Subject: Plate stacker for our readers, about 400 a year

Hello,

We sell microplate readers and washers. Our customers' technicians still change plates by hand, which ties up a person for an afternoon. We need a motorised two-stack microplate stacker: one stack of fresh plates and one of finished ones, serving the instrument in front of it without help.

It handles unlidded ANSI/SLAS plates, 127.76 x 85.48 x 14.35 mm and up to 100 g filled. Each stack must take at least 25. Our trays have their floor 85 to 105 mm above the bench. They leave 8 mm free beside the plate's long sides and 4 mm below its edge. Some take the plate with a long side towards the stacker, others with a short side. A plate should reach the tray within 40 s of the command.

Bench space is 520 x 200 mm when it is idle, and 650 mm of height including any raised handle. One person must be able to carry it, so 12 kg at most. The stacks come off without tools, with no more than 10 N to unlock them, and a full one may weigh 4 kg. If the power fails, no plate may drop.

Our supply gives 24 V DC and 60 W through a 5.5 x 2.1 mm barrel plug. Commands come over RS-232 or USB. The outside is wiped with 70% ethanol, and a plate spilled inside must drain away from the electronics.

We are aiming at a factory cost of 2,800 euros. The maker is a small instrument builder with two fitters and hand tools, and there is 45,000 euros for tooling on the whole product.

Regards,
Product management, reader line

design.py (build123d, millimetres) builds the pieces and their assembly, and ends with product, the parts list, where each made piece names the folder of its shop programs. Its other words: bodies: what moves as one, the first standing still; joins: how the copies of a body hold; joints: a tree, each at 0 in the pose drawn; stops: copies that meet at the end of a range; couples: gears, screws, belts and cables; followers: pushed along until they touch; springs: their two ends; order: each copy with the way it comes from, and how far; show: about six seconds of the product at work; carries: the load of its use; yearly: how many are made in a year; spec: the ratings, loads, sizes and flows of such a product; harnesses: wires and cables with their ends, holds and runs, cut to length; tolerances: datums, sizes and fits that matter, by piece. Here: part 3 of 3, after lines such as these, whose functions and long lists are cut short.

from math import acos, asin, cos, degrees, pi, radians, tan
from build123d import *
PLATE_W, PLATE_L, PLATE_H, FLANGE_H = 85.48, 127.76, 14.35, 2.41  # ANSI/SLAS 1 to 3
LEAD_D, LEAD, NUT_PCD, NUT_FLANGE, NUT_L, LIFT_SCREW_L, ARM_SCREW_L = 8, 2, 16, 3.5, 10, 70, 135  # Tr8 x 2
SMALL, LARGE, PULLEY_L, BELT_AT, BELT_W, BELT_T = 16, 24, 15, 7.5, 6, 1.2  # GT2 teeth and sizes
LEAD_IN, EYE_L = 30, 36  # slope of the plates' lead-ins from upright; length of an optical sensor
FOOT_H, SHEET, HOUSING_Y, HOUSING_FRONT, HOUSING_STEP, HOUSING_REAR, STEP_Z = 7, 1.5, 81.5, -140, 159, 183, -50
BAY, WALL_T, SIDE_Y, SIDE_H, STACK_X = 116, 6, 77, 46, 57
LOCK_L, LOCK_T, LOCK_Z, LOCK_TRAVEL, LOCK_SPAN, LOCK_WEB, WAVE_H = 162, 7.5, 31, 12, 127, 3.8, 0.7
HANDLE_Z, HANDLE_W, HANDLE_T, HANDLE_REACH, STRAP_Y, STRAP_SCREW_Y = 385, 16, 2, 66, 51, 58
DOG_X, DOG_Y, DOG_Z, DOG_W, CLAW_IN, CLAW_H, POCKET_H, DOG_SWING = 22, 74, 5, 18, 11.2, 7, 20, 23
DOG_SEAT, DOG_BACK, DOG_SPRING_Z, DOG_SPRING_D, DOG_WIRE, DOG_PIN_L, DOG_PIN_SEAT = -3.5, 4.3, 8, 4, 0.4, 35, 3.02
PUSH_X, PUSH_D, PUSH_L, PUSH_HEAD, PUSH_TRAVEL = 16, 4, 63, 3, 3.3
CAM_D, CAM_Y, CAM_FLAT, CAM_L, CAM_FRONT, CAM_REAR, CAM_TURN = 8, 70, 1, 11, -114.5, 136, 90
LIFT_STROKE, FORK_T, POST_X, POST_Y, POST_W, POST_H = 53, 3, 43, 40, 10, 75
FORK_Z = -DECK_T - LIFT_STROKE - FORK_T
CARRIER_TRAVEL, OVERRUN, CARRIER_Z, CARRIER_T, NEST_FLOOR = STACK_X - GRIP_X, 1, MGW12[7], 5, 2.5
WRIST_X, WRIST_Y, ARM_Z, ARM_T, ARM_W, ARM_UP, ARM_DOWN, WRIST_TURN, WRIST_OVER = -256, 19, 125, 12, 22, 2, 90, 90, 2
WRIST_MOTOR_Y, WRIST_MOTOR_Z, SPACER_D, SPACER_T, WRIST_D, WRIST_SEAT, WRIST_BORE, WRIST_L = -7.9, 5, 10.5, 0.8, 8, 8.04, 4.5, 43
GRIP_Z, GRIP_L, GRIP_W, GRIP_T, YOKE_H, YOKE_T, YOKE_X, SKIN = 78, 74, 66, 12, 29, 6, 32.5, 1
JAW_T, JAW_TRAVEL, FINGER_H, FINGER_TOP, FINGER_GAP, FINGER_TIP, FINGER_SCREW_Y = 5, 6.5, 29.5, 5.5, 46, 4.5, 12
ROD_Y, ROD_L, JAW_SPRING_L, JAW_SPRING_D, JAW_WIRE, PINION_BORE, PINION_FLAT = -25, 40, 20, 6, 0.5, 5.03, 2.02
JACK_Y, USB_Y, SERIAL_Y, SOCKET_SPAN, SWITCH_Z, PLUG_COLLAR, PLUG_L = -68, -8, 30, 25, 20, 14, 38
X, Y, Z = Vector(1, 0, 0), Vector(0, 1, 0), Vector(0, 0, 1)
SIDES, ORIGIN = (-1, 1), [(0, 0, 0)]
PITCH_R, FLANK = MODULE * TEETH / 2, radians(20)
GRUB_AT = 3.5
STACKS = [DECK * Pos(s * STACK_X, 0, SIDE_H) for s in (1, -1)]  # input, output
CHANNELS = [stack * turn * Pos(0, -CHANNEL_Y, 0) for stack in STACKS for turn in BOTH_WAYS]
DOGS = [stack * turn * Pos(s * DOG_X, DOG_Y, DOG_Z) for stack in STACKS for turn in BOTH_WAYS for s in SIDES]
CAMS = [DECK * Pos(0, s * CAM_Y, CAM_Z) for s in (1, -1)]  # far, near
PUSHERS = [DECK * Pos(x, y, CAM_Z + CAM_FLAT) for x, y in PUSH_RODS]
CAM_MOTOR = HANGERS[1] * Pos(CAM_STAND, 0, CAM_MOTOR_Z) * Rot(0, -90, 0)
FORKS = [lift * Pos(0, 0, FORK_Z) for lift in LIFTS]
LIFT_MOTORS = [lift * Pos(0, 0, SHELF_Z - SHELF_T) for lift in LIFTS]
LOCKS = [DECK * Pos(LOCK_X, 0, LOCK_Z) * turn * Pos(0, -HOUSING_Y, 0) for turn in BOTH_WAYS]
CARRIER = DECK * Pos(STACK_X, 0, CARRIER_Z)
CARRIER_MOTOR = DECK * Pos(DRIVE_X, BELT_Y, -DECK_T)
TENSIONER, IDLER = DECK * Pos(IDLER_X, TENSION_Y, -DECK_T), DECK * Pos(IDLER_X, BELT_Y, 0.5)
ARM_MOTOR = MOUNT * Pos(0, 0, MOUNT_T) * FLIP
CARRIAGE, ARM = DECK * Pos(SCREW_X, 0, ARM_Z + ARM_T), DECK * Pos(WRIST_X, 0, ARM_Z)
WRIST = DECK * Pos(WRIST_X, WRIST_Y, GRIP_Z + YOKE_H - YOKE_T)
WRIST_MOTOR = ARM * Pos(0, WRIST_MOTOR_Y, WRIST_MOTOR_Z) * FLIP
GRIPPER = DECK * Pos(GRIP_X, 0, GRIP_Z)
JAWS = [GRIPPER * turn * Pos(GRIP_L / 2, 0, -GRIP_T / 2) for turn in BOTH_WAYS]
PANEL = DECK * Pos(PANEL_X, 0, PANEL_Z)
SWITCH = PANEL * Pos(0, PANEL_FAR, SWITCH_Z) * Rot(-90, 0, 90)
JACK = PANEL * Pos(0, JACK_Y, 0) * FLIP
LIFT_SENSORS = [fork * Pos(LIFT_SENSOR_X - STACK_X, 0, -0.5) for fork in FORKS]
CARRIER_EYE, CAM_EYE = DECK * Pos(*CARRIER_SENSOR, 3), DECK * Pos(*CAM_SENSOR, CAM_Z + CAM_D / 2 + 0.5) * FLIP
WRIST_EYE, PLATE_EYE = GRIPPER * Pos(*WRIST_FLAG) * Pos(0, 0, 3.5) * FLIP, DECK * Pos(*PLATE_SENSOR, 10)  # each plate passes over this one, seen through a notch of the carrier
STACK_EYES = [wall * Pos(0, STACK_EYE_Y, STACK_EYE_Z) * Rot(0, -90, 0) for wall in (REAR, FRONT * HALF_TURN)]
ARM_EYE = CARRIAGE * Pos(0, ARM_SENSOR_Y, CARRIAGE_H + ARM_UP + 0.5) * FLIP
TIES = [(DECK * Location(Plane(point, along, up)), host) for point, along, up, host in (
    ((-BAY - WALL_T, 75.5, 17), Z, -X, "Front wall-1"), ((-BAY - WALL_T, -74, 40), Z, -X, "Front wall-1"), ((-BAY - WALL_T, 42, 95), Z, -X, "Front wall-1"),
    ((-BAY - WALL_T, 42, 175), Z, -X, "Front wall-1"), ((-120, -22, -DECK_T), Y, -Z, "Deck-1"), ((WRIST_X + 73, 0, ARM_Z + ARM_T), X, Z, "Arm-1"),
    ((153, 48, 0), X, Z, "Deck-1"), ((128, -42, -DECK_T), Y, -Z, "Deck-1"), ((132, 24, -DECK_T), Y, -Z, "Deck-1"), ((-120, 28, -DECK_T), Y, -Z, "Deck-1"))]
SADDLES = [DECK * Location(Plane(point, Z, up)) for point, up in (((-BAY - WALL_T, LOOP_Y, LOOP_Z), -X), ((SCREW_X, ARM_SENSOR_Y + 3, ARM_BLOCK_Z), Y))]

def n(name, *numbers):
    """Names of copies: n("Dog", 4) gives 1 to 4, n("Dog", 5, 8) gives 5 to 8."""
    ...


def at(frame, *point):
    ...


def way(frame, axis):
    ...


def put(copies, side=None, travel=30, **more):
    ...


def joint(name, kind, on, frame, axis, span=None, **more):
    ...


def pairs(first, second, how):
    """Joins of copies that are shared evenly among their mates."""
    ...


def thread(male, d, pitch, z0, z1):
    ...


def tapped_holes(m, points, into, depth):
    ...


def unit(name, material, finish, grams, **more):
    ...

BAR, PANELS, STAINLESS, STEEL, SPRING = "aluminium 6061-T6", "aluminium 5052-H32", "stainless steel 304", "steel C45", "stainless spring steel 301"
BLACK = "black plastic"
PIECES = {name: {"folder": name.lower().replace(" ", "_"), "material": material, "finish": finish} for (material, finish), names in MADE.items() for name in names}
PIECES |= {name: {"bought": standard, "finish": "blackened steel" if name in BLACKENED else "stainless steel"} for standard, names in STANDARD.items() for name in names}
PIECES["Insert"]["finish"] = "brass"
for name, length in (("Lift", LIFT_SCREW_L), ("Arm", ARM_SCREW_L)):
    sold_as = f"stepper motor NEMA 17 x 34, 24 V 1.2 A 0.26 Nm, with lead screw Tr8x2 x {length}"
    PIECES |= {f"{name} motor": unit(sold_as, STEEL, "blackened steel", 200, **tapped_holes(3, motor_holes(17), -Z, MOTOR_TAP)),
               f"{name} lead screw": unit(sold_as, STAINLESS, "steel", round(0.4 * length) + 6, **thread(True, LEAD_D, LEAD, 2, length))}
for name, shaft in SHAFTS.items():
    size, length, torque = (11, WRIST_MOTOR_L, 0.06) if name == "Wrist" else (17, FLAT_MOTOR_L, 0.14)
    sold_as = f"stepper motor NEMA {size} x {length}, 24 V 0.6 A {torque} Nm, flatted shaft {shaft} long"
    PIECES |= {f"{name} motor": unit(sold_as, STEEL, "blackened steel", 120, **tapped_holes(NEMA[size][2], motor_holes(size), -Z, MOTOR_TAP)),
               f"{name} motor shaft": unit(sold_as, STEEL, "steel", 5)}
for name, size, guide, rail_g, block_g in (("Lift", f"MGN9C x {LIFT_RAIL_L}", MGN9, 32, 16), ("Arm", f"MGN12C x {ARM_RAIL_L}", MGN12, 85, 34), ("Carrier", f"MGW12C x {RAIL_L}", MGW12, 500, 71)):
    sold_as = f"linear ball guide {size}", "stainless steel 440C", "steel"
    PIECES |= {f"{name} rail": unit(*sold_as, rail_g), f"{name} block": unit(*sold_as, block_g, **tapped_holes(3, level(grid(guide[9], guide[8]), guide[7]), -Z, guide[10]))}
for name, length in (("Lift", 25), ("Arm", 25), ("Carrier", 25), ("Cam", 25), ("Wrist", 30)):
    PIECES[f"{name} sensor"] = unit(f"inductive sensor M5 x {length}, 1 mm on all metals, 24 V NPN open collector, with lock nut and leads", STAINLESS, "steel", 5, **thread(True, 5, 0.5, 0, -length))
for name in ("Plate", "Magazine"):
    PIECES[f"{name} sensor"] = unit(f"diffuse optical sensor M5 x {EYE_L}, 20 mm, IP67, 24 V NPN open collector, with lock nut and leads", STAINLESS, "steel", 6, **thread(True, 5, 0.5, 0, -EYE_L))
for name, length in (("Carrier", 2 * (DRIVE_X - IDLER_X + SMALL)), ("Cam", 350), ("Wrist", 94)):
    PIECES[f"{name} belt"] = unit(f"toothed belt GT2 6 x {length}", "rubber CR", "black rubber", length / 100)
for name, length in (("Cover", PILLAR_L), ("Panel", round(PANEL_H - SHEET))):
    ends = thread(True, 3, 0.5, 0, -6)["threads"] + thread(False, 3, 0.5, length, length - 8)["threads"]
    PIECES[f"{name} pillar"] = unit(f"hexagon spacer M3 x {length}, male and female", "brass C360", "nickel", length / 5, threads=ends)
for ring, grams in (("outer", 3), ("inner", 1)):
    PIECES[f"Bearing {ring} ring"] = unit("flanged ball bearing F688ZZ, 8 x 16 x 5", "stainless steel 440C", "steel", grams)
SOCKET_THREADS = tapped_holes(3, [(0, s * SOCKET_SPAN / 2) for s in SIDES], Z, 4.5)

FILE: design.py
PIECES |= {
    "Microplate": unit("96-well microplate, ANSI/SLAS", "PS medical", "white plastic", 60, prop=True),
    "Tie mount": unit("self-adhesive cable tie mount 10 x 10", "PA6", BLACK, 0.2),
    "Tie saddle": unit("screw-down cable tie mount 17 x 10, for M3", "PA6", BLACK, 0.3),
    "Push rod": unit("ejector pin ISO 6751 4 x 63, hardened stainless, black", "stainless steel 440C", "blackened steel", 7),
    "Dog pin": unit("hardened dowel pin ISO 8734 3 x 35", "stainless steel 420", "steel", 2),
    "Locating pin": unit("locating pin 3 m6 x 18 with a 40 degree point", STAINLESS, "steel", 1),
    "Frame standoff": unit("slotted countersunk sleeve nut M3, 4 x 7.5, head 7", STAINLESS, "steel", 0.7, **thread(False, 3, 0.5, -7.5, -1.5)),
    "Foot": unit("rubber foot 20 x 7 with steel stud M4 x 10", "rubber", "black rubber", 5, **thread(True, 4, 0.7, FOOT_H, FOOT_H + 10)),
    "Wave washer": unit("wave spring washer 4.3 x 9, 8 N at its working height of 0.7", SPRING, "stainless steel", 0.1),
    "Handle washer": unit("large washer ISO 7093, 4.3 x 12 x 1", STAINLESS, "blackened steel", 0.8),
    "Wire bush": unit("flanged cable bush 3.5 x 4.5 x 3", "PA6", "white plastic", 0.05),
    "Screw lock": unit("D-sub screw lock, 4-40 UNC inside, M3 x 6 outside", "brass C360", "nickel", 1, **thread(True, 3, 0.5, 0, -6)),
    "Hole plug": unit("snap-in hole plug 16", "PA6", BLACK, 1, flexible=True),
    "Lock screw": unit("slotted shoulder screw 4 x 6, M3, with locking patch", STAINLESS, "steel", 2, **thread(True, 3, 0.5, 0, -4.5)),
    "Guide rod": unit("socket shoulder screw 4 x 40, M3, with locking patch", STAINLESS, "steel", 5, **thread(True, 3, 0.5, 0, -4.5)),
    "Cam bush": unit("flanged polymer sleeve bearing 8 x 10 x 6", "acetal (POM)", "grey plastic", 0.3),
    "Lead nut": unit("flanged lead screw nut Tr8x2", "brass C360", "brass", 13, **thread(False, LEAD_D, LEAD, -NUT_L / 2, NUT_L / 2)),
    "Motor pulley": unit("toothed pulley GT2 16 teeth, bore 5", BAR, "#202024 anodised", 4, **tapped_holes(3, [(2.5, 0, GRUB_AT)], X, 4)),
    "Shaft pulley": unit("toothed pulley GT2 24 teeth, bore 8", BAR, "#202024 anodised", 7, **tapped_holes(3, [(4, 0, GRUB_AT)], X, 5)),
    "Idler": unit("ball-bearing idler pulley GT2 16 teeth, bore 3", BAR, "aluminium", 2),
    "Idler hub": unit("ball-bearing idler pulley GT2 16 teeth, bore 3", STEEL, "steel", 1),
    "Power plug": unit("barrel plug 5.5 x 2.1 of the 24 V supply", "PVC", BLACK, 8),
    "Plug collar": unit("barrel plug 5.5 x 2.1 of the 24 V supply", "brass C360", "nickel", 3),
    "USB socket": unit("panel socket USB-B with solder tags", "PBT-GF30", BLACK, 6, **SOCKET_THREADS),
    "Serial socket": unit("panel socket DE-9 with solder cups", STEEL, "zinc steel", 7, **SOCKET_THREADS),
    "Power switch": unit("snap-in rocker switch 19 x 13, 24 V 6 A, 4 N", "PA6", BLACK, 4),
    "Rocker": unit("snap-in rocker switch 19 x 13, 24 V 6 A, 4 N", "PA6", BLACK, 1),
}

BODIES = {
    "frame": ["Deck-1"],
    "carrier": ["Carrier-1", "Carrier block-1", "Carrier stop pin-1", "Belt clamp-1", "Clamp pad-1", *n("Carrier screw", 6), *n("Clamp set screw", 2)],
    "plate": ["Microplate-1"], "idler": ["Idler-1"], "rocker": ["Rocker-1"], "arm screw": ["Arm lead screw-1"], "pinion": ["Gripper motor shaft-1", "Pinion-1"],
    **{f"{name.lower()} drive": [f"{name} motor shaft-1", f"Motor pulley-{k}", f"Pulley set screw-{k}"] for k, name in enumerate(("Carrier", "Cam", "Wrist"), 1)},
    "arm": ["Arm-1", "Arm carriage-1", "Arm block-1", "Lead nut-3", "Arm cover-1", "Wrist stop-1", "Wrist motor-1", "Wrist belt-1", *n("Carriage screw", 4),
            *n("Arm screw", 2), *n("Arm cover screw", 3), *n("Wrist motor screw", 4), *n("Wrist motor washer", 4), *n("Bearing outer ring", 2),
            *n("Flange screw", 5, 6), "Wrist sensor-1", "Tie mount-6", "Tie saddle-2", "Saddle screw-2"],
    "wrist": ["Gripper yoke-1", "Gripper base-1", "Gripper motor-1", "Wrist shaft-1", "Wrist nut-1", "Shaft pulley-3", "Pulley set screw-6", *n("Wrist spacer", 3),
              "Bearing sleeve-1", "Wrist flag-1", *n("Bearing inner ring", 2), *n("Wire bush", 2), *n("Yoke screw", 4),
              *n("Gripper cover", 2), *n("Gripper side screw", 4), *n("Gripper end screw", 2), *n("Gripper motor screw", 4)],
}
CARRIER_ENDS, WRIST_ENDS = [-OVERRUN, CARRIER_TRAVEL + OVERRUN], [-WRIST_OVER, WRIST_TURN + WRIST_OVER]
UNLOCKED, LIFT_OUT = {"near lock": LOCK_TRAVEL, "far lock": LOCK_TRAVEL}, 500
JOINTS = [
    joint("carrier", "slide", "frame", CARRIER, -X, CARRIER_ENDS),
    joint("carrier drive", "hinge", "frame", CARRIER_MOTOR, -Z, [v * 180 / SMALL for v in CARRIER_ENDS]),
    joint("idler", "hinge", "frame", IDLER, -Z),
    joint("cam drive", "hinge", "frame", CAM_MOTOR, Z, [s * CAM_TURN * LARGE / SMALL for s in SIDES]),
    joint("arm", "slide", "frame", CARRIAGE, Z, [-ARM_DOWN, ARM_UP]),
    joint("arm screw", "hinge", "frame", ARM_MOTOR, Z, [-ARM_DOWN * 360 / LEAD, ARM_UP * 360 / LEAD]),
    joint("wrist", "hinge", "arm", WRIST, -Z, WRIST_ENDS),
    joint("wrist drive", "hinge", "arm", WRIST_MOTOR, Z, [v * LARGE / SMALL for v in WRIST_ENDS]),
    joint("pinion", "hinge", "wrist", GRIPPER, -Z, [0, degrees(JAW_TRAVEL / PITCH_R)]),
    joint("plate", "slide", "carrier", CARRIER, Z, [0, LIFT_OUT - 10], loose=True, after=UNLOCKED | {"input magazine": LIFT_OUT}),
    joint("rocker", "hinge", "frame", SWITCH, -Y, [0, 18]),
]
COUPLES = [
    {"follows": "carrier", "drive": "carrier drive", "ratio": SMALL / 180, "between": ["Belt clamp-1", "Motor pulley-1"], "belt": "Carrier belt-1"},
    {"follows": "idler", "drive": "carrier drive", "between": ["Idler-1", "Motor pulley-1"], "belt": "Carrier belt-1"},
    {"follows": "arm", "drive": "arm screw", "ratio": LEAD / 360, "between": ["Lead nut-3", "Arm lead screw-1"]},
    {"follows": "wrist", "drive": "wrist drive", "between": ["Shaft pulley-3", "Motor pulley-3"], "belt": "Wrist belt-1"},
]
STOPS = [("carrier", CARRIER_ENDS[0], "Carrier stop pin-1", "Stop dowel-2"), ("carrier", CARRIER_ENDS[1], "Carrier stop pin-1", "Stop dowel-1"),
         ("arm", ARM_UP, "Arm block-1", "Motor mount-1"), ("arm", -ARM_DOWN, "Arm block-1", "Arm stop pin-1"),
         *[("wrist", limit, "Gripper yoke-1", "Wrist stop-1") for limit in WRIST_ENDS]]
FOLLOWERS, SPRINGS, MAGAZINE_STEPS, LIFT_STEPS, JAW_STEPS, LOCK_STEPS = [], [], [], [], [], []

for k, (stack, side, cam, s) in enumerate((("input", "near", "far cam", 1), ("output", "far", "near cam", -1)), 1):
    def own(name, each):
        return n(name, (k - 1) * each + 1, k * each)

    magazine, lift, lock, jaw = f"{stack} magazine", f"{stack} lift", f"{side} lock", f"jaw {k}"
    BODIES |= {
        magazine: [f"Foot frame-{k}", f"Tie strap-{k}", *own("Magazine wall", 2), *own("Lock stud", 2), *own("Dog pin", 4), *own("Dog pin screw", 4), *own("Dog spring", 4),
                   *[c for name, each in (("Frame", 6), ("Strap", 2), ("Handle", 2)) for kind in ("standoff", "washer", "screw") for c in own(f"{name} {kind}", each)]],
        f"{stack} handle": [f"Handle-{k}"], f"{stack} screw": [f"Lift lead screw-{k}"], lock: [f"Lock slide-{k}"],
        lift: [f"Lift fork-{k}", f"Lift block-{k}", f"Lead nut-{k}", f"Fork knee-{k}", *own("Knee screw", 2), *own("Fork screw", 4), *own("Flange screw", 2)],
        cam: [f"Cam shaft-{k}", f"Cam clip-{k}", f"Shaft pulley-{k}", f"Pulley set screw-{k + 3}"],
        jaw: [f"Jaw-{k}", f"Rack-{k}", f"Guide rod-{k}", f"Finger-{k}", *own("Finger washer", 2), *own("Finger screw", 2)],
    }
    JOINTS += [
        joint(lock, "slide", "frame", LOCKS[k - 1], X * -s, [0, LOCK_TRAVEL], holds_by=[f"Wave washer-{2 * k}", f"Lock slide-{k}"]),
        joint(magazine, "slide", "frame", STACKS[k - 1], Z, [0, LIFT_OUT if k == 1 else 200], comes_out=True, lifts_off=True, holds_by="hand", after=UNLOCKED),
        joint(f"{stack} handle", "hinge", magazine, STACKS[k - 1] * Pos(0, 0, HANDLE_Z), Y, [0, 215 if k == 1 else 159], holds_by="hand"),
        joint(lift, "slide", "frame", FORKS[k - 1], Z, [0, LIFT_STROKE]),
        joint(f"{stack} screw", "hinge", "frame", LIFT_MOTORS[k - 1], -Z, [0, LIFT_STROKE * 360 / LEAD]),
        joint(cam, "hinge", "frame", CAMS[k - 1], X),
        joint(jaw, "slide", "wrist", JAWS[k - 1], X, [0, JAW_TRAVEL]),
    ]
    COUPLES += [
        {"follows": lift, "drive": f"{stack} screw", "ratio": LEAD / 360, "between": [f"Lead nut-{k}", f"Lift lead screw-{k}"]},
        {"follows": cam, "drive": "cam drive", "between": [f"Shaft pulley-{k}", "Motor pulley-2"], "belt": "Cam belt-1"},
        {"follows": jaw, "drive": "pinion", "ratio": radians(PITCH_R), "between": [f"Rack-{k}", "Pinion-1"]},
    ]
    STOPS += [(lift, 0, f"Lift block-{k}", "Lift stop pin-1"), (lift, LIFT_STROKE, f"Lift fork-{k}", "Deck-1"), (magazine, 0, f"Foot frame-{k}", "Side rail-1"),
              (f"{stack} handle", 0, f"Handle-{k}", f"Tie strap-{k}"), (jaw, 0, f"Jaw-{k}", "Gripper base-1"),
              *[(lock, limit, f"Lock slide-{k}", f"Lock screw-{2 * k}") for limit in (0, LOCK_TRAVEL)]]
    SPRINGS += [{"copy": f"Jaw spring-{k}", "from": ["wrist", at(JAWS[k - 1], JAW_SPRING_L - ROD_L, ROD_Y)], "to": [jaw, at(JAWS[k - 1], -ROD_L, ROD_Y)]}]
    for i in range(4 * k - 3, 4 * k + 1):
        rod, shaft = f"Push rod-{i}", f"Cam shaft-{1 if DOGS[i - 1].position.Y > 0 else 2}"
        BODIES |= {f"rod {i}": [rod], f"dog {i}": [f"Dog-{i}"]}
        JOINTS += [joint(f"rod {i}", "slide", "frame", PUSHERS[i - 1], Z, [0, PUSH_TRAVEL]), joint(f"dog {i}", "hinge", magazine, DOGS[i - 1], -X, [0, DOG_SWING])]
        STOPS += [(f"rod {i}", 0, rod, shaft), (f"rod {i}", PUSH_TRAVEL, rod, f"Rod guide-{i}"), (f"dog {i}", 0, f"Dog-{i}", f"Magazine wall-{2 * k - (DOGS[i - 1].position.Y < 0)}")]
        FOLLOWERS += [{"joint": f"rod {i}", "between": [rod, shaft], "toward": -1}, {"joint": f"dog {i}", "between": [f"Dog-{i}", rod], "toward": -1}]
        SPRINGS += [{"copy": f"Dog spring-{i}", "from": [magazine, at(DOGS[i - 1], 0, DOG_BACK, DOG_SPRING_Z)], "to": [f"dog {i}", at(DOGS[i - 1], 0, DOG_SEAT, DOG_SPRING_Z)]}]
    near_wall, far_wall = [[
        {"group": f"wall {i}", "steps": [put(f"Magazine wall-{i}"), put(f"Handle standoff-{i}", Y * -y), put(f"Strap standoff-{i}", X)]},
        put(f"@wall {i}", path=[Y * -5 * y, Z * 450]), put(n("Frame standoff", 3 * i - 2, 3 * i), Y * -y),
        *[put(n(name, 3 * i - 2, 3 * i), Y * y) for name in ("Frame washer", "Frame screw")]] for i, y in enumerate(SIDES, 2 * k - 1)]
    MAGAZINE_STEPS[:0] = [{"group": magazine, "steps": [
        put(f"Foot frame-{k}"), *[put(c, Y * y) for c, y in zip(own("Lock stud", 2), SIDES)],
        *[step for i, x in zip(range(4 * k - 3, 4 * k + 1), (-1, 1, 1, -1)) for step in (
            put(f"Dog spring-{i}", way(DOGS[i - 1], -Y)), put(f"Dog-{i}", way(DOGS[i - 1], -Y)), put(f"Dog pin-{i}", X * x, 45), put(f"Dog pin screw-{i}", X * x))],
        *near_wall, put(f"Handle-{k}", path=[Y * -5, Z * 50]), *far_wall,
        put(f"Tie strap-{k}", -X), put(own("Strap washer", 2), -X), put(own("Strap screw", 2), -X),
        *[put(c, Y * y) for name in ("Handle washer", "Handle screw") for c, y in zip(own(name, 2), SIDES)]]}, put(f"@{magazine}", Z, 450)]
    LIFT_STEPS += [put([f"Lift rail-{k}", f"Lift block-{k}"], X * s), put(own("Lift rail screw", 2), X * s, aside={f"Lift block-{k}": Z * 28}),
                   {"group": lift, "steps": [put(f"Lift fork-{k}"), put(f"Lead nut-{k}", -Z), put(own("Flange screw", 2), -Z), put(f"Fork knee-{k}", -Z), put(own("Knee screw", 2), Z)]},
                   put(f"@{lift}", X * s), put(own("Fork screw", 4), X * s, 15)]
    JAW_STEPS += [{"group": jaw, "steps": [put(f"Jaw-{k}"), put(f"Rack-{k}", X * -s)]}, put(f"@{jaw}", X * s, 60), put(f"Jaw spring-{k}", X * -s, 60), put(f"Guide rod-{k}", X * -s, 90)]
    LOCK_STEPS += [put(c, Y * -s) for c in (f"Lock slide-{k}", own("Wave washer", 2), own("Lock screw", 2))]

ARM_STEPS = [
    {"group": "jaws", "steps": [
        put("Gripper base-1"), *JAW_STEPS,
        {"group": "gripper drive", "steps": [put(["Gripper motor-1", "Gripper motor shaft-1"]), put("Pinion-1", -Z)]}, put("@gripper drive", Z), put(n("Gripper motor screw", 4), -Z),
        *[put(c, X * s) for k, s in ((1, 1), (2, -1)) for c in (f"Finger-{k}", n("Finger washer", 2 * k - 1, 2 * k), n("Finger screw", 2 * k - 1, 2 * k))],
        {"group": "yoke", "steps": [put("Gripper yoke-1"), put("Wrist shaft-1", -Z, 70), put("Wire bush-1", -Z), put("Wrist flag-1", Z)]},
        put("@yoke", Z), put(n("Yoke screw", 4), -Z), put("Wrist spacer-1", Z, 45)]},
    {"group": "arm", "steps": [
        put("Arm-1"), put("Wrist stop-1", -Z), put(["Bearing outer ring-1", "Bearing inner ring-1"], -Z), put("Bearing sleeve-1", Z), put(["Bearing outer ring-2", "Bearing inner ring-2"], Z),
        put(["Wrist motor-1", "Wrist motor shaft-1"], Z), put("Motor pulley-3", -Z), put("Pulley set screw-3", X),
        put("Wrist spacer-2", -Z), put("Shaft pulley-3", -Z), put("Wrist belt-1", in_place="wound"),  # the pulley hangs in its belt until the shaft comes through
        put("@jaws", -Z, 50), put("Wrist spacer-3", Z), put("Wrist nut-1", Z), put("Pulley set screw-6", X), put("Wire bush-2", Z),
        *[put(n(name, k, k + 1), path=[Z * -9, X * 60 * s]) for name in ("Wrist motor washer", "Wrist motor screw") for k, s in ((1, -1), (3, 1))],  # with the belt pulled taut
        put("Wrist sensor-1", Z)]},
    put("Arm carriage-1", -X), put(n("Carriage screw", 4), -X), put("Lead nut-3", Z), put(n("Flange screw", 5, 6), Z), put("@arm", -X, 60), put(n("Arm screw", 2), -Z),
    {"group": "arm drive", "steps": [put("Motor mount-1"), put(["Arm motor-1", "Arm lead screw-1"], Z, 140), put(n("Arm motor screw", 4), -Z), put("Arm sensor-1", Z)]},
    put("@arm drive", Z, 180), put(n("Mount screw", 2), X),
]
ORDER = [
    put("Deck-1"), put("Spring pin-1", -Z), put(n("Stop dowel", 2), Z), put("Carrier sensor-1", -Z),
    *[put(f"Tie mount-{k}", way(place, Z)) for k, (place, host) in enumerate(TIES, 1) if host == "Deck-1"],
    {"group": "lifts", "steps": [
        put("Lift spine-1"), put("Lift stop pin-1", X), *LIFT_STEPS,
        put("Motor shelf-1", -Z, 50), put(n("Shelf screw", 2), -Z), *[put([f"Lift motor-{k}", f"Lift lead screw-{k}"], -Z, 80) for k in (1, 2)],
        put(n("Lift motor washer", 8), Z, 90), put(n("Lift motor screw", 8), Z, 90), put(n("Lift sensor", 2), -Z)]},

    put("@lifts", -Z, 50), put(n("Spine screw", 2), Z),
    put(["Carrier rail-1", "Carrier block-1"], Z), put(n("Carrier rail screw", 4), Z, aside={"Carrier block-1": X * -60}),
    put(["Carrier motor-1", "Carrier motor shaft-1"], -Z), put(n("Carrier motor screw", 4), Z, aside={"Carrier block-1": X * -60}), put("Motor pulley-1", Z), put("Pulley set screw-1", X),
    put(n("Rod guide", 8), Z), put(n("Push rod", 8), -Z, 70),
    {"group": "cams", "steps": [
        put("Cam hanger-1"), put(["Cam bush-1", "Cam bush-3"], -X), put(n("Cam shaft", 2), X), *[put(f"Cam clip-{k}", Z) for k in (1, 2)],
        {"group": "rear hanger", "steps": [put("Cam hanger-2"), put(["Cam bush-2", "Cam bush-4"], X)]}, put("@rear hanger", X, 40),
        put(n("Shaft pulley", 2), X, 40), put(n("Pulley set screw", 4, 5), -Y),
        {"group": "cam drive", "steps": [
            put("Cam bracket-1"), put(["Cam motor-1", "Cam motor shaft-1"], X), put(n("Cam motor screw", 4), -X), put("Motor pulley-2", -X), put("Pulley set screw-2", Z, 10)]},
        put("@cam drive", X), put("Cam belt-1", in_place="wound"), put(n("Bracket screw", 2), X)]},
    put("@cams", -Z, 120), put(n("Hanger screw", 6), Z), put("Cam sensor-1", Z), put("Plate sensor-1", -Z),
    {"group": "tensioner", "steps": [put("Tension arm-1"), put("Tension spring-1", Z)]}, put("@tensioner", -Z),
    put("Tension washer-1", -Z), put("Tension screw-1", -Z), put(["Idler hub-1", "Idler-1"], Z), put("Idler screw-1", Z),
    put("Carrier belt-1", in_place="wound"), put("Belt clamp-1", Z), put("Clamp pad-1", -X, 20), put(n("Clamp set screw", 2), -Y), put(n("Leg", 4), -Z), put(n("Leg screw", 4), Z),
    {"group": "carrier", "steps": [put("Carrier-1"), put("Carrier stop pin-1", Z)]}, put("@carrier", Z), put(n("Carrier screw", 6), Z),
    put(n("Side rail", 2), Z), put(n("Side rail screw", 4), -Z), put(n("Locating pin", 4), Z),
    {"group": "sockets", "steps": [
        put("Socket panel-1"), put(n("Clinch nut", 2), -Z, 10), put("Power jack-1", -Z), put("Jack nut-1", Z, 15), put(["USB socket-1", "Serial socket-1"], Z),
        put(n("Socket screw", 2) + n("Screw lock", 2), -Z), put(["Power switch-1", "Rocker-1"], Y)]},
    put("Panel pillar-1", -Z), put("@sockets", -Z, 50), put(n("Panel screw", 2), Z), put("Socket screw-3", -Z),
    {"group": "front wall", "steps": [put("Front wall-1"), put("Arm stop pin-1", -X)]},
    put("@front wall", Z, 50), put(n("Wall screw", 4), -X), put("Rear wall-1", Z, 50), put(n("Wall screw", 5, 8), X),
    put(n("Glide strip", 2), X, 10), put(n("Glide strip", 3, 4), -X, 10), put("Magazine sensor-1", X), put("Magazine sensor-2", -X),
    put(["Arm rail-1", "Arm block-1"], -X), put(n("Arm rail screw", 3), -X, aside={"Arm block-1": Z * -21}), *ARM_STEPS,
    {"group": "shield", "steps": [put("Board shield-1"), put(n("Standoff", 6), -Y)]}, put("@shield", -Z), put(n("Shield screw", 2), -Z),
    put("Control board-1", Y), put(n("Board screw", 6), Y),
    *[put(f"{name}-{k}", way(place, Z), 10) for k, place in enumerate(SADDLES, 1) for name in ("Tie saddle", "Saddle screw")],
    *[put(f"Tie mount-{k}", way(place, Z), 10) for k, (place, host) in enumerate(TIES, 1) if host != "Deck-1"],
    *[put(c, Y * s) for k, s in enumerate(SIDES, 1) for c in (f"Gripper cover-{k}", n("Gripper side screw", 2 * k - 1, 2 * k))],
    put("Gripper end screw-1", X, 10), put("Gripper end screw-2", -X), put("Arm cover-1", Z, 70), put(n("Arm cover screw", 3), Z),
    put("Housing-1", -Z, 170), put(n("Foot", 4), -Z),
    {"group": "service panel", "steps": [put("Service panel-1"), put(n("Clinch nut", 3, 5), Z)]}, put("@service panel", Y), put(n("Service screw", 3), -Z),
    {"group": "front cover", "steps": [put("Front cover-1"), put(n("Insert", 4), X)]}, put("@front cover", Z, 220), put(n("Cover screw", 4), X),
    {"group": "rear cover", "steps": [put("Rear cover-1"), put(n("Insert", 5, 9), -X), put(n("Cover pillar", 5), -X), put(n("Hole plug", 2), Z)]},
    put("@rear cover", X, 70), put(n("Cover screw", 5, 9), -X),
    put("Microplate-1", Z, 220), *MAGAZINE_STEPS, *LOCK_STEPS, put(["Power plug-1", "Plug collar-1"], -Z, 15),
]


def header(ref):
    return {"board": "Control board-1", "ref": ref}


def end(copy, frame, point, out, by="lead", **more):
    return {"on": copy, "by": by, "at": at(frame, *point), "out": way(frame, out), **more}


def tie(k, bundle, name="Tie mount"):
    place = TIES[k - 1][0] if name == "Tie mount" else SADDLES[k - 1]
    return {"tie": f"{name}-{k}", "at": at(place, 0, 0, 4 + bundle / 2), "along": way(place, X)}


def windings(axis, plug, motor, first=1, size="AWG26"):
    ends = (("A1", "black"), ("A2", "green"), ("B1", "red"), ("B2", "blue"))
    return [[f"{axis}_{coil}", f"{plug}.{first + k}", f"{motor}.{k + 1}", f"{size} {colour}", 0.6] for k, (coil, colour) in enumerate(ends)]


def leads(signal, plug, sensor, first, size="AWG28"):
    cores = (("VSENS", "brown"), (signal, "black"), ("GND", "blue"))
    return [[net, f"{plug}.{first + k}", f"{sensor}.{k + 1}", f"{size} {colour}", 0.015] for k, (net, colour) in enumerate(cores)]


def homed(axis, size="AWG26"):
    return windings(axis, "plug", "motor", size=size) + leads(f"{axis}_HOME", "plug", "sensor", 5)


FLEX, WIRED = "AWG28 flex", "Tie mount-6"
HARNESSES = [
    *[{"name": f"{axis.title()} lift", "after": WIRED, "wires": homed(axis), "holds": {"fork": {"at": [s * 62, 44, 14], "along": Y}},
       "ends": {"plug": header(ref), "motor": end(f"Lift motor-{k}", LIFT_MOTORS[k - 1], (0, s * 21, -29), Y * s), "sensor": end(f"Lift sensor-{k}", LIFT_SENSORS[k - 1], (0, 0, -25), -Z)},
       "runs": [["plug", 50, [s * 58, 74, 22], [s * 60, 62, 14], "fork", 25, "motor"], ["fork", 70, [s * 84, 22, 15], [s * 87, 4, 18], "sensor"]]}
      for k, axis, ref, s in ((1, "INPUT", "J5", 1), (2, "OUTPUT", "J6", -1))],
    {"name": "Carrier", "after": WIRED, "wires": homed("CARRIER"), "holds": {"tie": tie(9, 4)},
     "ends": {"plug": header("J3"), "motor": end("Carrier motor-1", CARRIER_MOTOR, (-21, 0, -15), -X), "sensor": end("Carrier sensor-1", CARRIER_EYE, (0, 0, -25), -Z)},
     "runs": [["plug", 140, [58, 75, 84], [108, 70, 76], [128, 48, 88], "tie", 55, [130, -8, 101], "motor"], ["tie", 55, [138, 10, 98], [146, 18, 87], "sensor"]]},
    {"name": "Cams", "after": WIRED, "wires": homed("CAM") + leads("INPUT_STACK", "plug", "eye", 8), "holds": {"tie": tie(7, 3), "fork": {"at": [128, 52, 70], "along": X}},
     "ends": {"plug": header("J4"), "motor": end("Cam motor-1", CAM_MOTOR, (0, 21, -14), Y), "sensor": end("Cam sensor-1", CAM_EYE, (0, 0, -25), -Z),
              "eye": end("Magazine sensor-1", STACK_EYES[0], (0, 0, -EYE_L), -Z)},
     "runs": [["plug", 70, [88, 75, 82], [110, 62, 70], "fork", 80, [139, 46, 90], [135, 48, 120], "tie", 80, [170, 42, 140], [166, 28, 168], "eye"],
              ["tie", 75, [166, 58, 134], [140, 69, 144], "sensor"], ["fork", 45, [143, 40, 60], "motor"]]},
    {"name": "Front sensors", "after": WIRED, "holds": {"wall": tie(2, 2), "near": tie(5, 3), "far": tie(10, 3)},
     "wires": [[net, f"plug.{pin}", f"{eye}.{k}", f"AWG28 {colour}", 0.015] for eye, signal, own_pin in (("plate", "PLATE", 2), ("eye", "OUTPUT_STACK", 3))
               for k, (net, pin, colour) in enumerate((("VSENS", 1, "brown"), (signal, own_pin, "black"), ("GND", 4, "blue")), 1)],
     "ends": {"plug": header("J9"), "plate": end("Plate sensor-1", PLATE_EYE, (0, 0, -EYE_L), -Z), "eye": end("Magazine sensor-2", STACK_EYES[1], (0, 0, -EYE_L), -Z)},
     "runs": [["plug", 135, [-86, 74, 28], [-108, 62, 34], [-116, 44, 80], "far", 55, "near", 115, [-122, -46, 102], [-132, -66, 102], [-130, -73, 116], "wall", 85, [-134, -66, 182], [-158, -40, 178], "eye"],
              ["near", 45, [-122, -34, 90], [-126, -38, 84], "plate"]]},
    {"name": "Tower", "after": WIRED,
     "wires": homed("ARM", FLEX) + windings("WRIST", "hand", "wrist", 1, FLEX) + windings("GRIPPER", "hand", "gripper", 5, FLEX) + leads("WRIST_HOME", "hand", "eye", 9, FLEX),
     "ends": {"plug": header("J7"), "hand": header("J8"), "motor": end("Arm motor-1", ARM_MOTOR, (12, -21, -27), -Y), "sensor": end("Arm sensor-1", ARM_EYE, (0, 0, -25), -Z),
              "wrist": end("Wrist motor-1", WRIST_MOTOR, (5, -14, -27), -Y, "JST PH 4", row=X), "eye": end("Wrist sensor-1", WRIST_EYE, (0, 0, -30), -Z),
              "gripper": end("Gripper motor-1", GRIPPER, (0, 21, 15), Y, "JST PH 4", row=X, fitted_in_place=True)},
     "holds": {"foot": tie(1, 5.5), "loop": tie(1, 5, "Tie saddle"), "low": tie(3, 3.5), "high": tie(4, 3.5), "carriage": tie(2, 5, "Tie saddle"), "arm": tie(6, 4.5),
               "root": {"at": [-128, 74, 100], "along": Z}, "head": {"at": [-225, 12, 262], "along": X}},
     "runs": [["plug", 65, [-102, 75, 75], [-120, 75, 80], "root"], ["hand", 80, [-102, 75, 53], [-126, 74, 74], "root", 40, "foot", 80, [-132, 70, 165], "loop"],
              {"cover": "braid", "via": ["loop", 125, [-130, 62, 270], [-138, 50, 292], "carriage"]}, ["head", 37, [-236, 6, 264], [-236, -6, 267], "eye"],
              ["foot", 90, [-134, 60, 172], "low", 85, "high", 45, [-132, 36, 320], "motor"], ["high", 55, [-140, 36, 320], "sensor"],
              ["carriage", 80, [-151, 34, 250], [-163, 22, 252], [-169, 5, 262], "arm", 50, [-200, 0, 262], "head", 45, [-243, 22, 270], "wrist"],
              {"cover": "sleeve", "via": ["head", 145, [-242, 22, 268], [-251, 21, 277], [WRIST_X, WRIST_Y, 267], [WRIST_X, WRIST_Y, 216], [-252, 25, 205], [-238, 29, 212], "gripper"]}]},
    {"name": "Power", "after": WIRED, "holds": {"tie": tie(8, 3), "fork": {"at": [124, 14, 98], "along": Y}},
     "wires": [["DC", "jack.1", "switch.1", "AWG22 red", 1.6], ["VIN", "switch.2", "plug.1", "AWG22 red", 1.6], ["GND", "jack.2", "plug.2", "AWG22 black", 1.6]],
     "ends": {"plug": header("J1"), "jack": end("Power jack-1", JACK, (0, 0, -13), -Z, "solder", pitch=4), "switch": end("Power switch-1", SWITCH, (0, 0, -17), -Z, "solder", row=Z, pitch=6)},
     "runs": [["jack", 75, [160, -72, 99], [132, -58, 102], "tie", 60, "fork", 85, [135, 40, 82], [164, 44, 92], "switch"], ["fork", 110, [124, 42, 72], [112, 62, 50], [100, 75, 43], "plug"]]},
    {"name": "Data", "after": WIRED, "holds": {"leg": {"tie": "Leg-4", "at": [143, 67.4, 68], "along": Z}, "fork": {"at": [153, 42, 70], "along": Y}},
     "wires": [[net, f"plug.{k}", pin, f"AWG28 {colour}", 0.02] for net, k, pin, colour in (
         ("VBUS", 1, "usb.1", "red"), ("USB_D-", 2, "usb.2", "white"), ("USB_D+", 3, "usb.3", "green"), ("GND", 4, "usb.4", "black"),
         ("RS232_TX", 5, "serial.2", "yellow"), ("RS232_RX", 6, "serial.3", "orange"), ("GND", 4, "serial.5", "black"))],
     "ends": {"plug": header("J2"), "usb": end("USB socket-1", PANEL, (-5.5, USB_Y, 9), -X, "solder", row=Y, pitch=2),
              "serial": end("Serial socket-1", PANEL, (-4.6, SERIAL_Y, 9), -X, "solder", row=Y, pitch=2.77)},
     "runs": [["plug", 145, [30, 75, 80], [100, 76, 72], [134, 71, 83], "leg", 48, [146, 66, 56], [153, 57, 60], "fork", 27, [156, 30, 78], "serial"], {"via": ["fork", 60, [153, 4, 78], "usb"], "cover": "twisted"}]},
    {"name": "Supply lead", "runs": [["plug", 110, [180, JACK_Y, 6], "supply"]],
     "ends": {"plug": end("Power jack-1", JACK, (0, 0, PLUG_L), Z, "barrel", drawn="Power plug-1"), "supply": {"by": "open", "at": [250, JACK_Y, 2], "out": -X}},
     "cables": [{"kind": "2x0.5 cable", "d": 3.5, "from": "plug", "to": "supply", "cores": [["DC", "1", "1", "red", 1.6], ["GND", "2", "2", "black", 1.6]]}]},
]

NEST_Z, PER_MM, OPEN = CARRIER_Z + NEST_FLOOR, 360 / LEAD, degrees(JAW_TRAVEL / PITCH_R)
HOLDING = degrees((PLATE_W / 2 - GRIP_L / 2 - JAW_T) / PITCH_R)
PICK = GRIP_Z - GRIP_T / 2 - FINGER_H + SKIN + 1 - NEST_Z  # brings the fingertips 1 under the plate
POST_GAP = NEST_Z - FORK_Z - POST_H


def act(name, moved, grip, place, by, *curve):
    return {"act": name, "joint": moved, "from": curve[0][0], "to": curve[-1][0], "grip": grip, "at": place, "hold": "Housing-1", "by": by, "curve": curve, "source": "worked"}


LOCK_DRAG = [[rubs, "Lock slide-1"] for rubs in (*n("Wave washer", 2), "Housing-1")]
SPEC = {
    "size": [469, 178, 584], "grams": 10300, "volts": 24, "watts": 40, "range_c": [18, 40], "meets": ["water", "ethanol"],
    "mates": [["Carrier-1", "SBS nest"], ["Microplate-1", "SBS plate"]],
    "work": [*[{"drive": f"{stack} screw", "by": "motor", "out": f"{stack} lift", "travel": LIFT_STROKE, "newtons": 50, "rated": 130} for stack in ("input", "output")],
             {"drive": "arm screw", "by": "motor", "out": "arm", "travel": ARM_UP + ARM_DOWN, "newtons": 15, "rated": 65},  # the board gives the lifts 0.6 A and the arm 0.3 A
             {"drive": "pinion", "by": "motor", "out": "jaw 1", "travel": JAW_TRAVEL, "newtons": 2, "rated": 140},
             {"drive": "carrier drive", "by": "motor", "out": "carrier", "travel": CARRIER_TRAVEL, "newtons": 5, "rated": 140},
             {"drive": "wrist drive", "by": "motor", "out": "wrist", "travel": WRIST_TURN, "newtons": 20, "rated": 60}],
    "acts": [
        act("slide the lock open", "near lock", "Lock slide-1", at(LOCKS[0], 19, -LOCK_T / 2, 18), LOCK_DRAG, (0, 0), (0.3, 6), (1, 5.5), (LOCK_TRAVEL, 5.5)),
        *[act(f"raise the {stack} handle", f"{stack} handle", f"Handle-{k + 1}", at(STACKS[k], -HANDLE_REACH, 0, HANDLE_Z + 5), [], (0, 0.5), (45, 0.35), (90, 0))
          for k, stack in enumerate(("input", "output"))],
        act("lift", "input magazine", "Magazine wall-1", at(CHANNELS[0], 0, 0, HANDLE_Z + 20), [], (0, 0), (1, 10.8), (200, 10.8)),
        act("plate in nest", "plate", "Microplate-1", at(CARRIER, PLATE_W / 2 - 2, 0, 12), [], (20, -0.6), (1, -0.6), (0, 1)),
        act("slide the lock shut", "near lock", "Lock slide-1", at(LOCKS[0], 19, -LOCK_T / 2, 18), LOCK_DRAG, (LOCK_TRAVEL, 0), (LOCK_TRAVEL - 0.3, 6), (LOCK_TRAVEL - 1, 5.5), (0, 5.5)),
        act("key press", "rocker", "Rocker-1", at(SWITCH, -6, 0, 4.5), ["Power switch-1"], (0, 0), (8, 4), (12, 0), (18, 4))],
}

product = {
    "name": "Motorised two-stack microplate stacker",
    "yearly": 400,
    "pieces": PIECES, "bodies": BODIES, "joints": JOINTS, "couples": COUPLES, "followers": FOLLOWERS, "springs": SPRINGS, "order": ORDER, "harnesses": HARNESSES, "spec": SPEC,
    "carries": [{"on": n("Dog", k, k + 3), "newtons": 30} for k in (1, 5)],  # thirty filled plates
    "tolerances": {"Wrist shaft": {"features": [{"at": [0, WRIST_D / 2, 30], "size": "h6"}]}},  # slides through its bearings
    "stops": [{"joint": name, "at": value, "between": between} for name, value, *between in STOPS],
    "joins": [
        *pairs(n("Lock stud", 4), n("Foot frame", 2), "press"), *pairs(n("Rod guide", 8), ["Deck-1"], "press"),
        *pairs(n("Locating pin", 4), n("Side rail", 2), "press"), *pairs(n("Cam bush", 4), n("Cam hanger", 2) * 2, "press"),
        *pairs(n("Glide strip", 4), ["Front wall-1", "Rear wall-1"], "glue"), *pairs(n("Hole plug", 2), ["Rear cover-1"], "snap"),
        *pairs(n("Insert", 4), ["Front cover-1"], "press"), *pairs(n("Insert", 5, 9), ["Rear cover-1"], "press"),
        *pairs(n("Standoff", 6), ["Board shield-1"], "press"), *pairs(n("Clinch nut", 5), ["Socket panel-1"] * 2 + ["Service panel-1"] * 3, "press"),
        *[join for name in ("Strap", "Handle") for join in pairs(n(f"{name} standoff", 4), n("Magazine wall", 4), "press")],
        *pairs(n("Rack", 2), n("Jaw", 2), "press"), *pairs(["Bearing outer ring-2", "Wrist stop-1"], ["Arm-1"], "press"), ["Bearing outer ring-1", "Arm-1", "glue"],
        *pairs(["Spring pin-1", *n("Stop dowel", 2)], ["Deck-1"], "press"), ["Lift stop pin-1", "Lift spine-1", "press"], ["Carrier stop pin-1", "Carrier-1", "press"],
        ["Arm stop pin-1", "Front wall-1", "press"], ["Wrist shaft-1", "Gripper yoke-1", "press"], ["Pinion-1", "Gripper motor shaft-1", "glue"],
        *pairs(n("Wire bush", 2), ["Wrist shaft-1"], "glue"), *pairs(n("Tie mount", len(TIES)), [host for _, host in TIES], "glue"),
        ["Power switch-1", "Socket panel-1", "snap"], ["Power plug-1", "Power jack-1", "press"],
    ],
    "show": [{"move": move, "seconds": seconds} for seconds, move in (
        (1.2, {"carrier drive": CARRIER_TRAVEL * 180 / SMALL, "pinion": OPEN}),
        (0.5, {"arm screw": -PICK * PER_MM}),
        (0.2, {"pinion": HOLDING}),
        (0.6, {"arm screw": 0, "plate": PICK}),
        (0.5, {"arm screw": -PICK * PER_MM, "plate": 0}),
        (0.2, {"pinion": OPEN}),
        (0.4, {"arm screw": 0}),
        (0.8, {"carrier drive": 2 * STACK_X * 180 / SMALL, "pinion": 0}),
        (0.2, {"output screw": POST_GAP * PER_MM}),
        (0.6, {"output screw": (POST_GAP + 30) * PER_MM, "plate": 30, "wrist drive": WRIST_TURN * LARGE / SMALL}),
        (0.2, {"cam drive": -CAM_TURN * LARGE / SMALL}),
        (0.3, {"output screw": LIFT_STROKE * PER_MM, "plate": LIFT_STROKE - POST_GAP}),
        (0.3, {"cam drive": 0}),
        (0.9, {"output screw": 0, "plate": SIDE_H + DOG_Z + CLAW_H - NEST_Z, "arm screw": -ARM_DOWN * PER_MM}))],
}
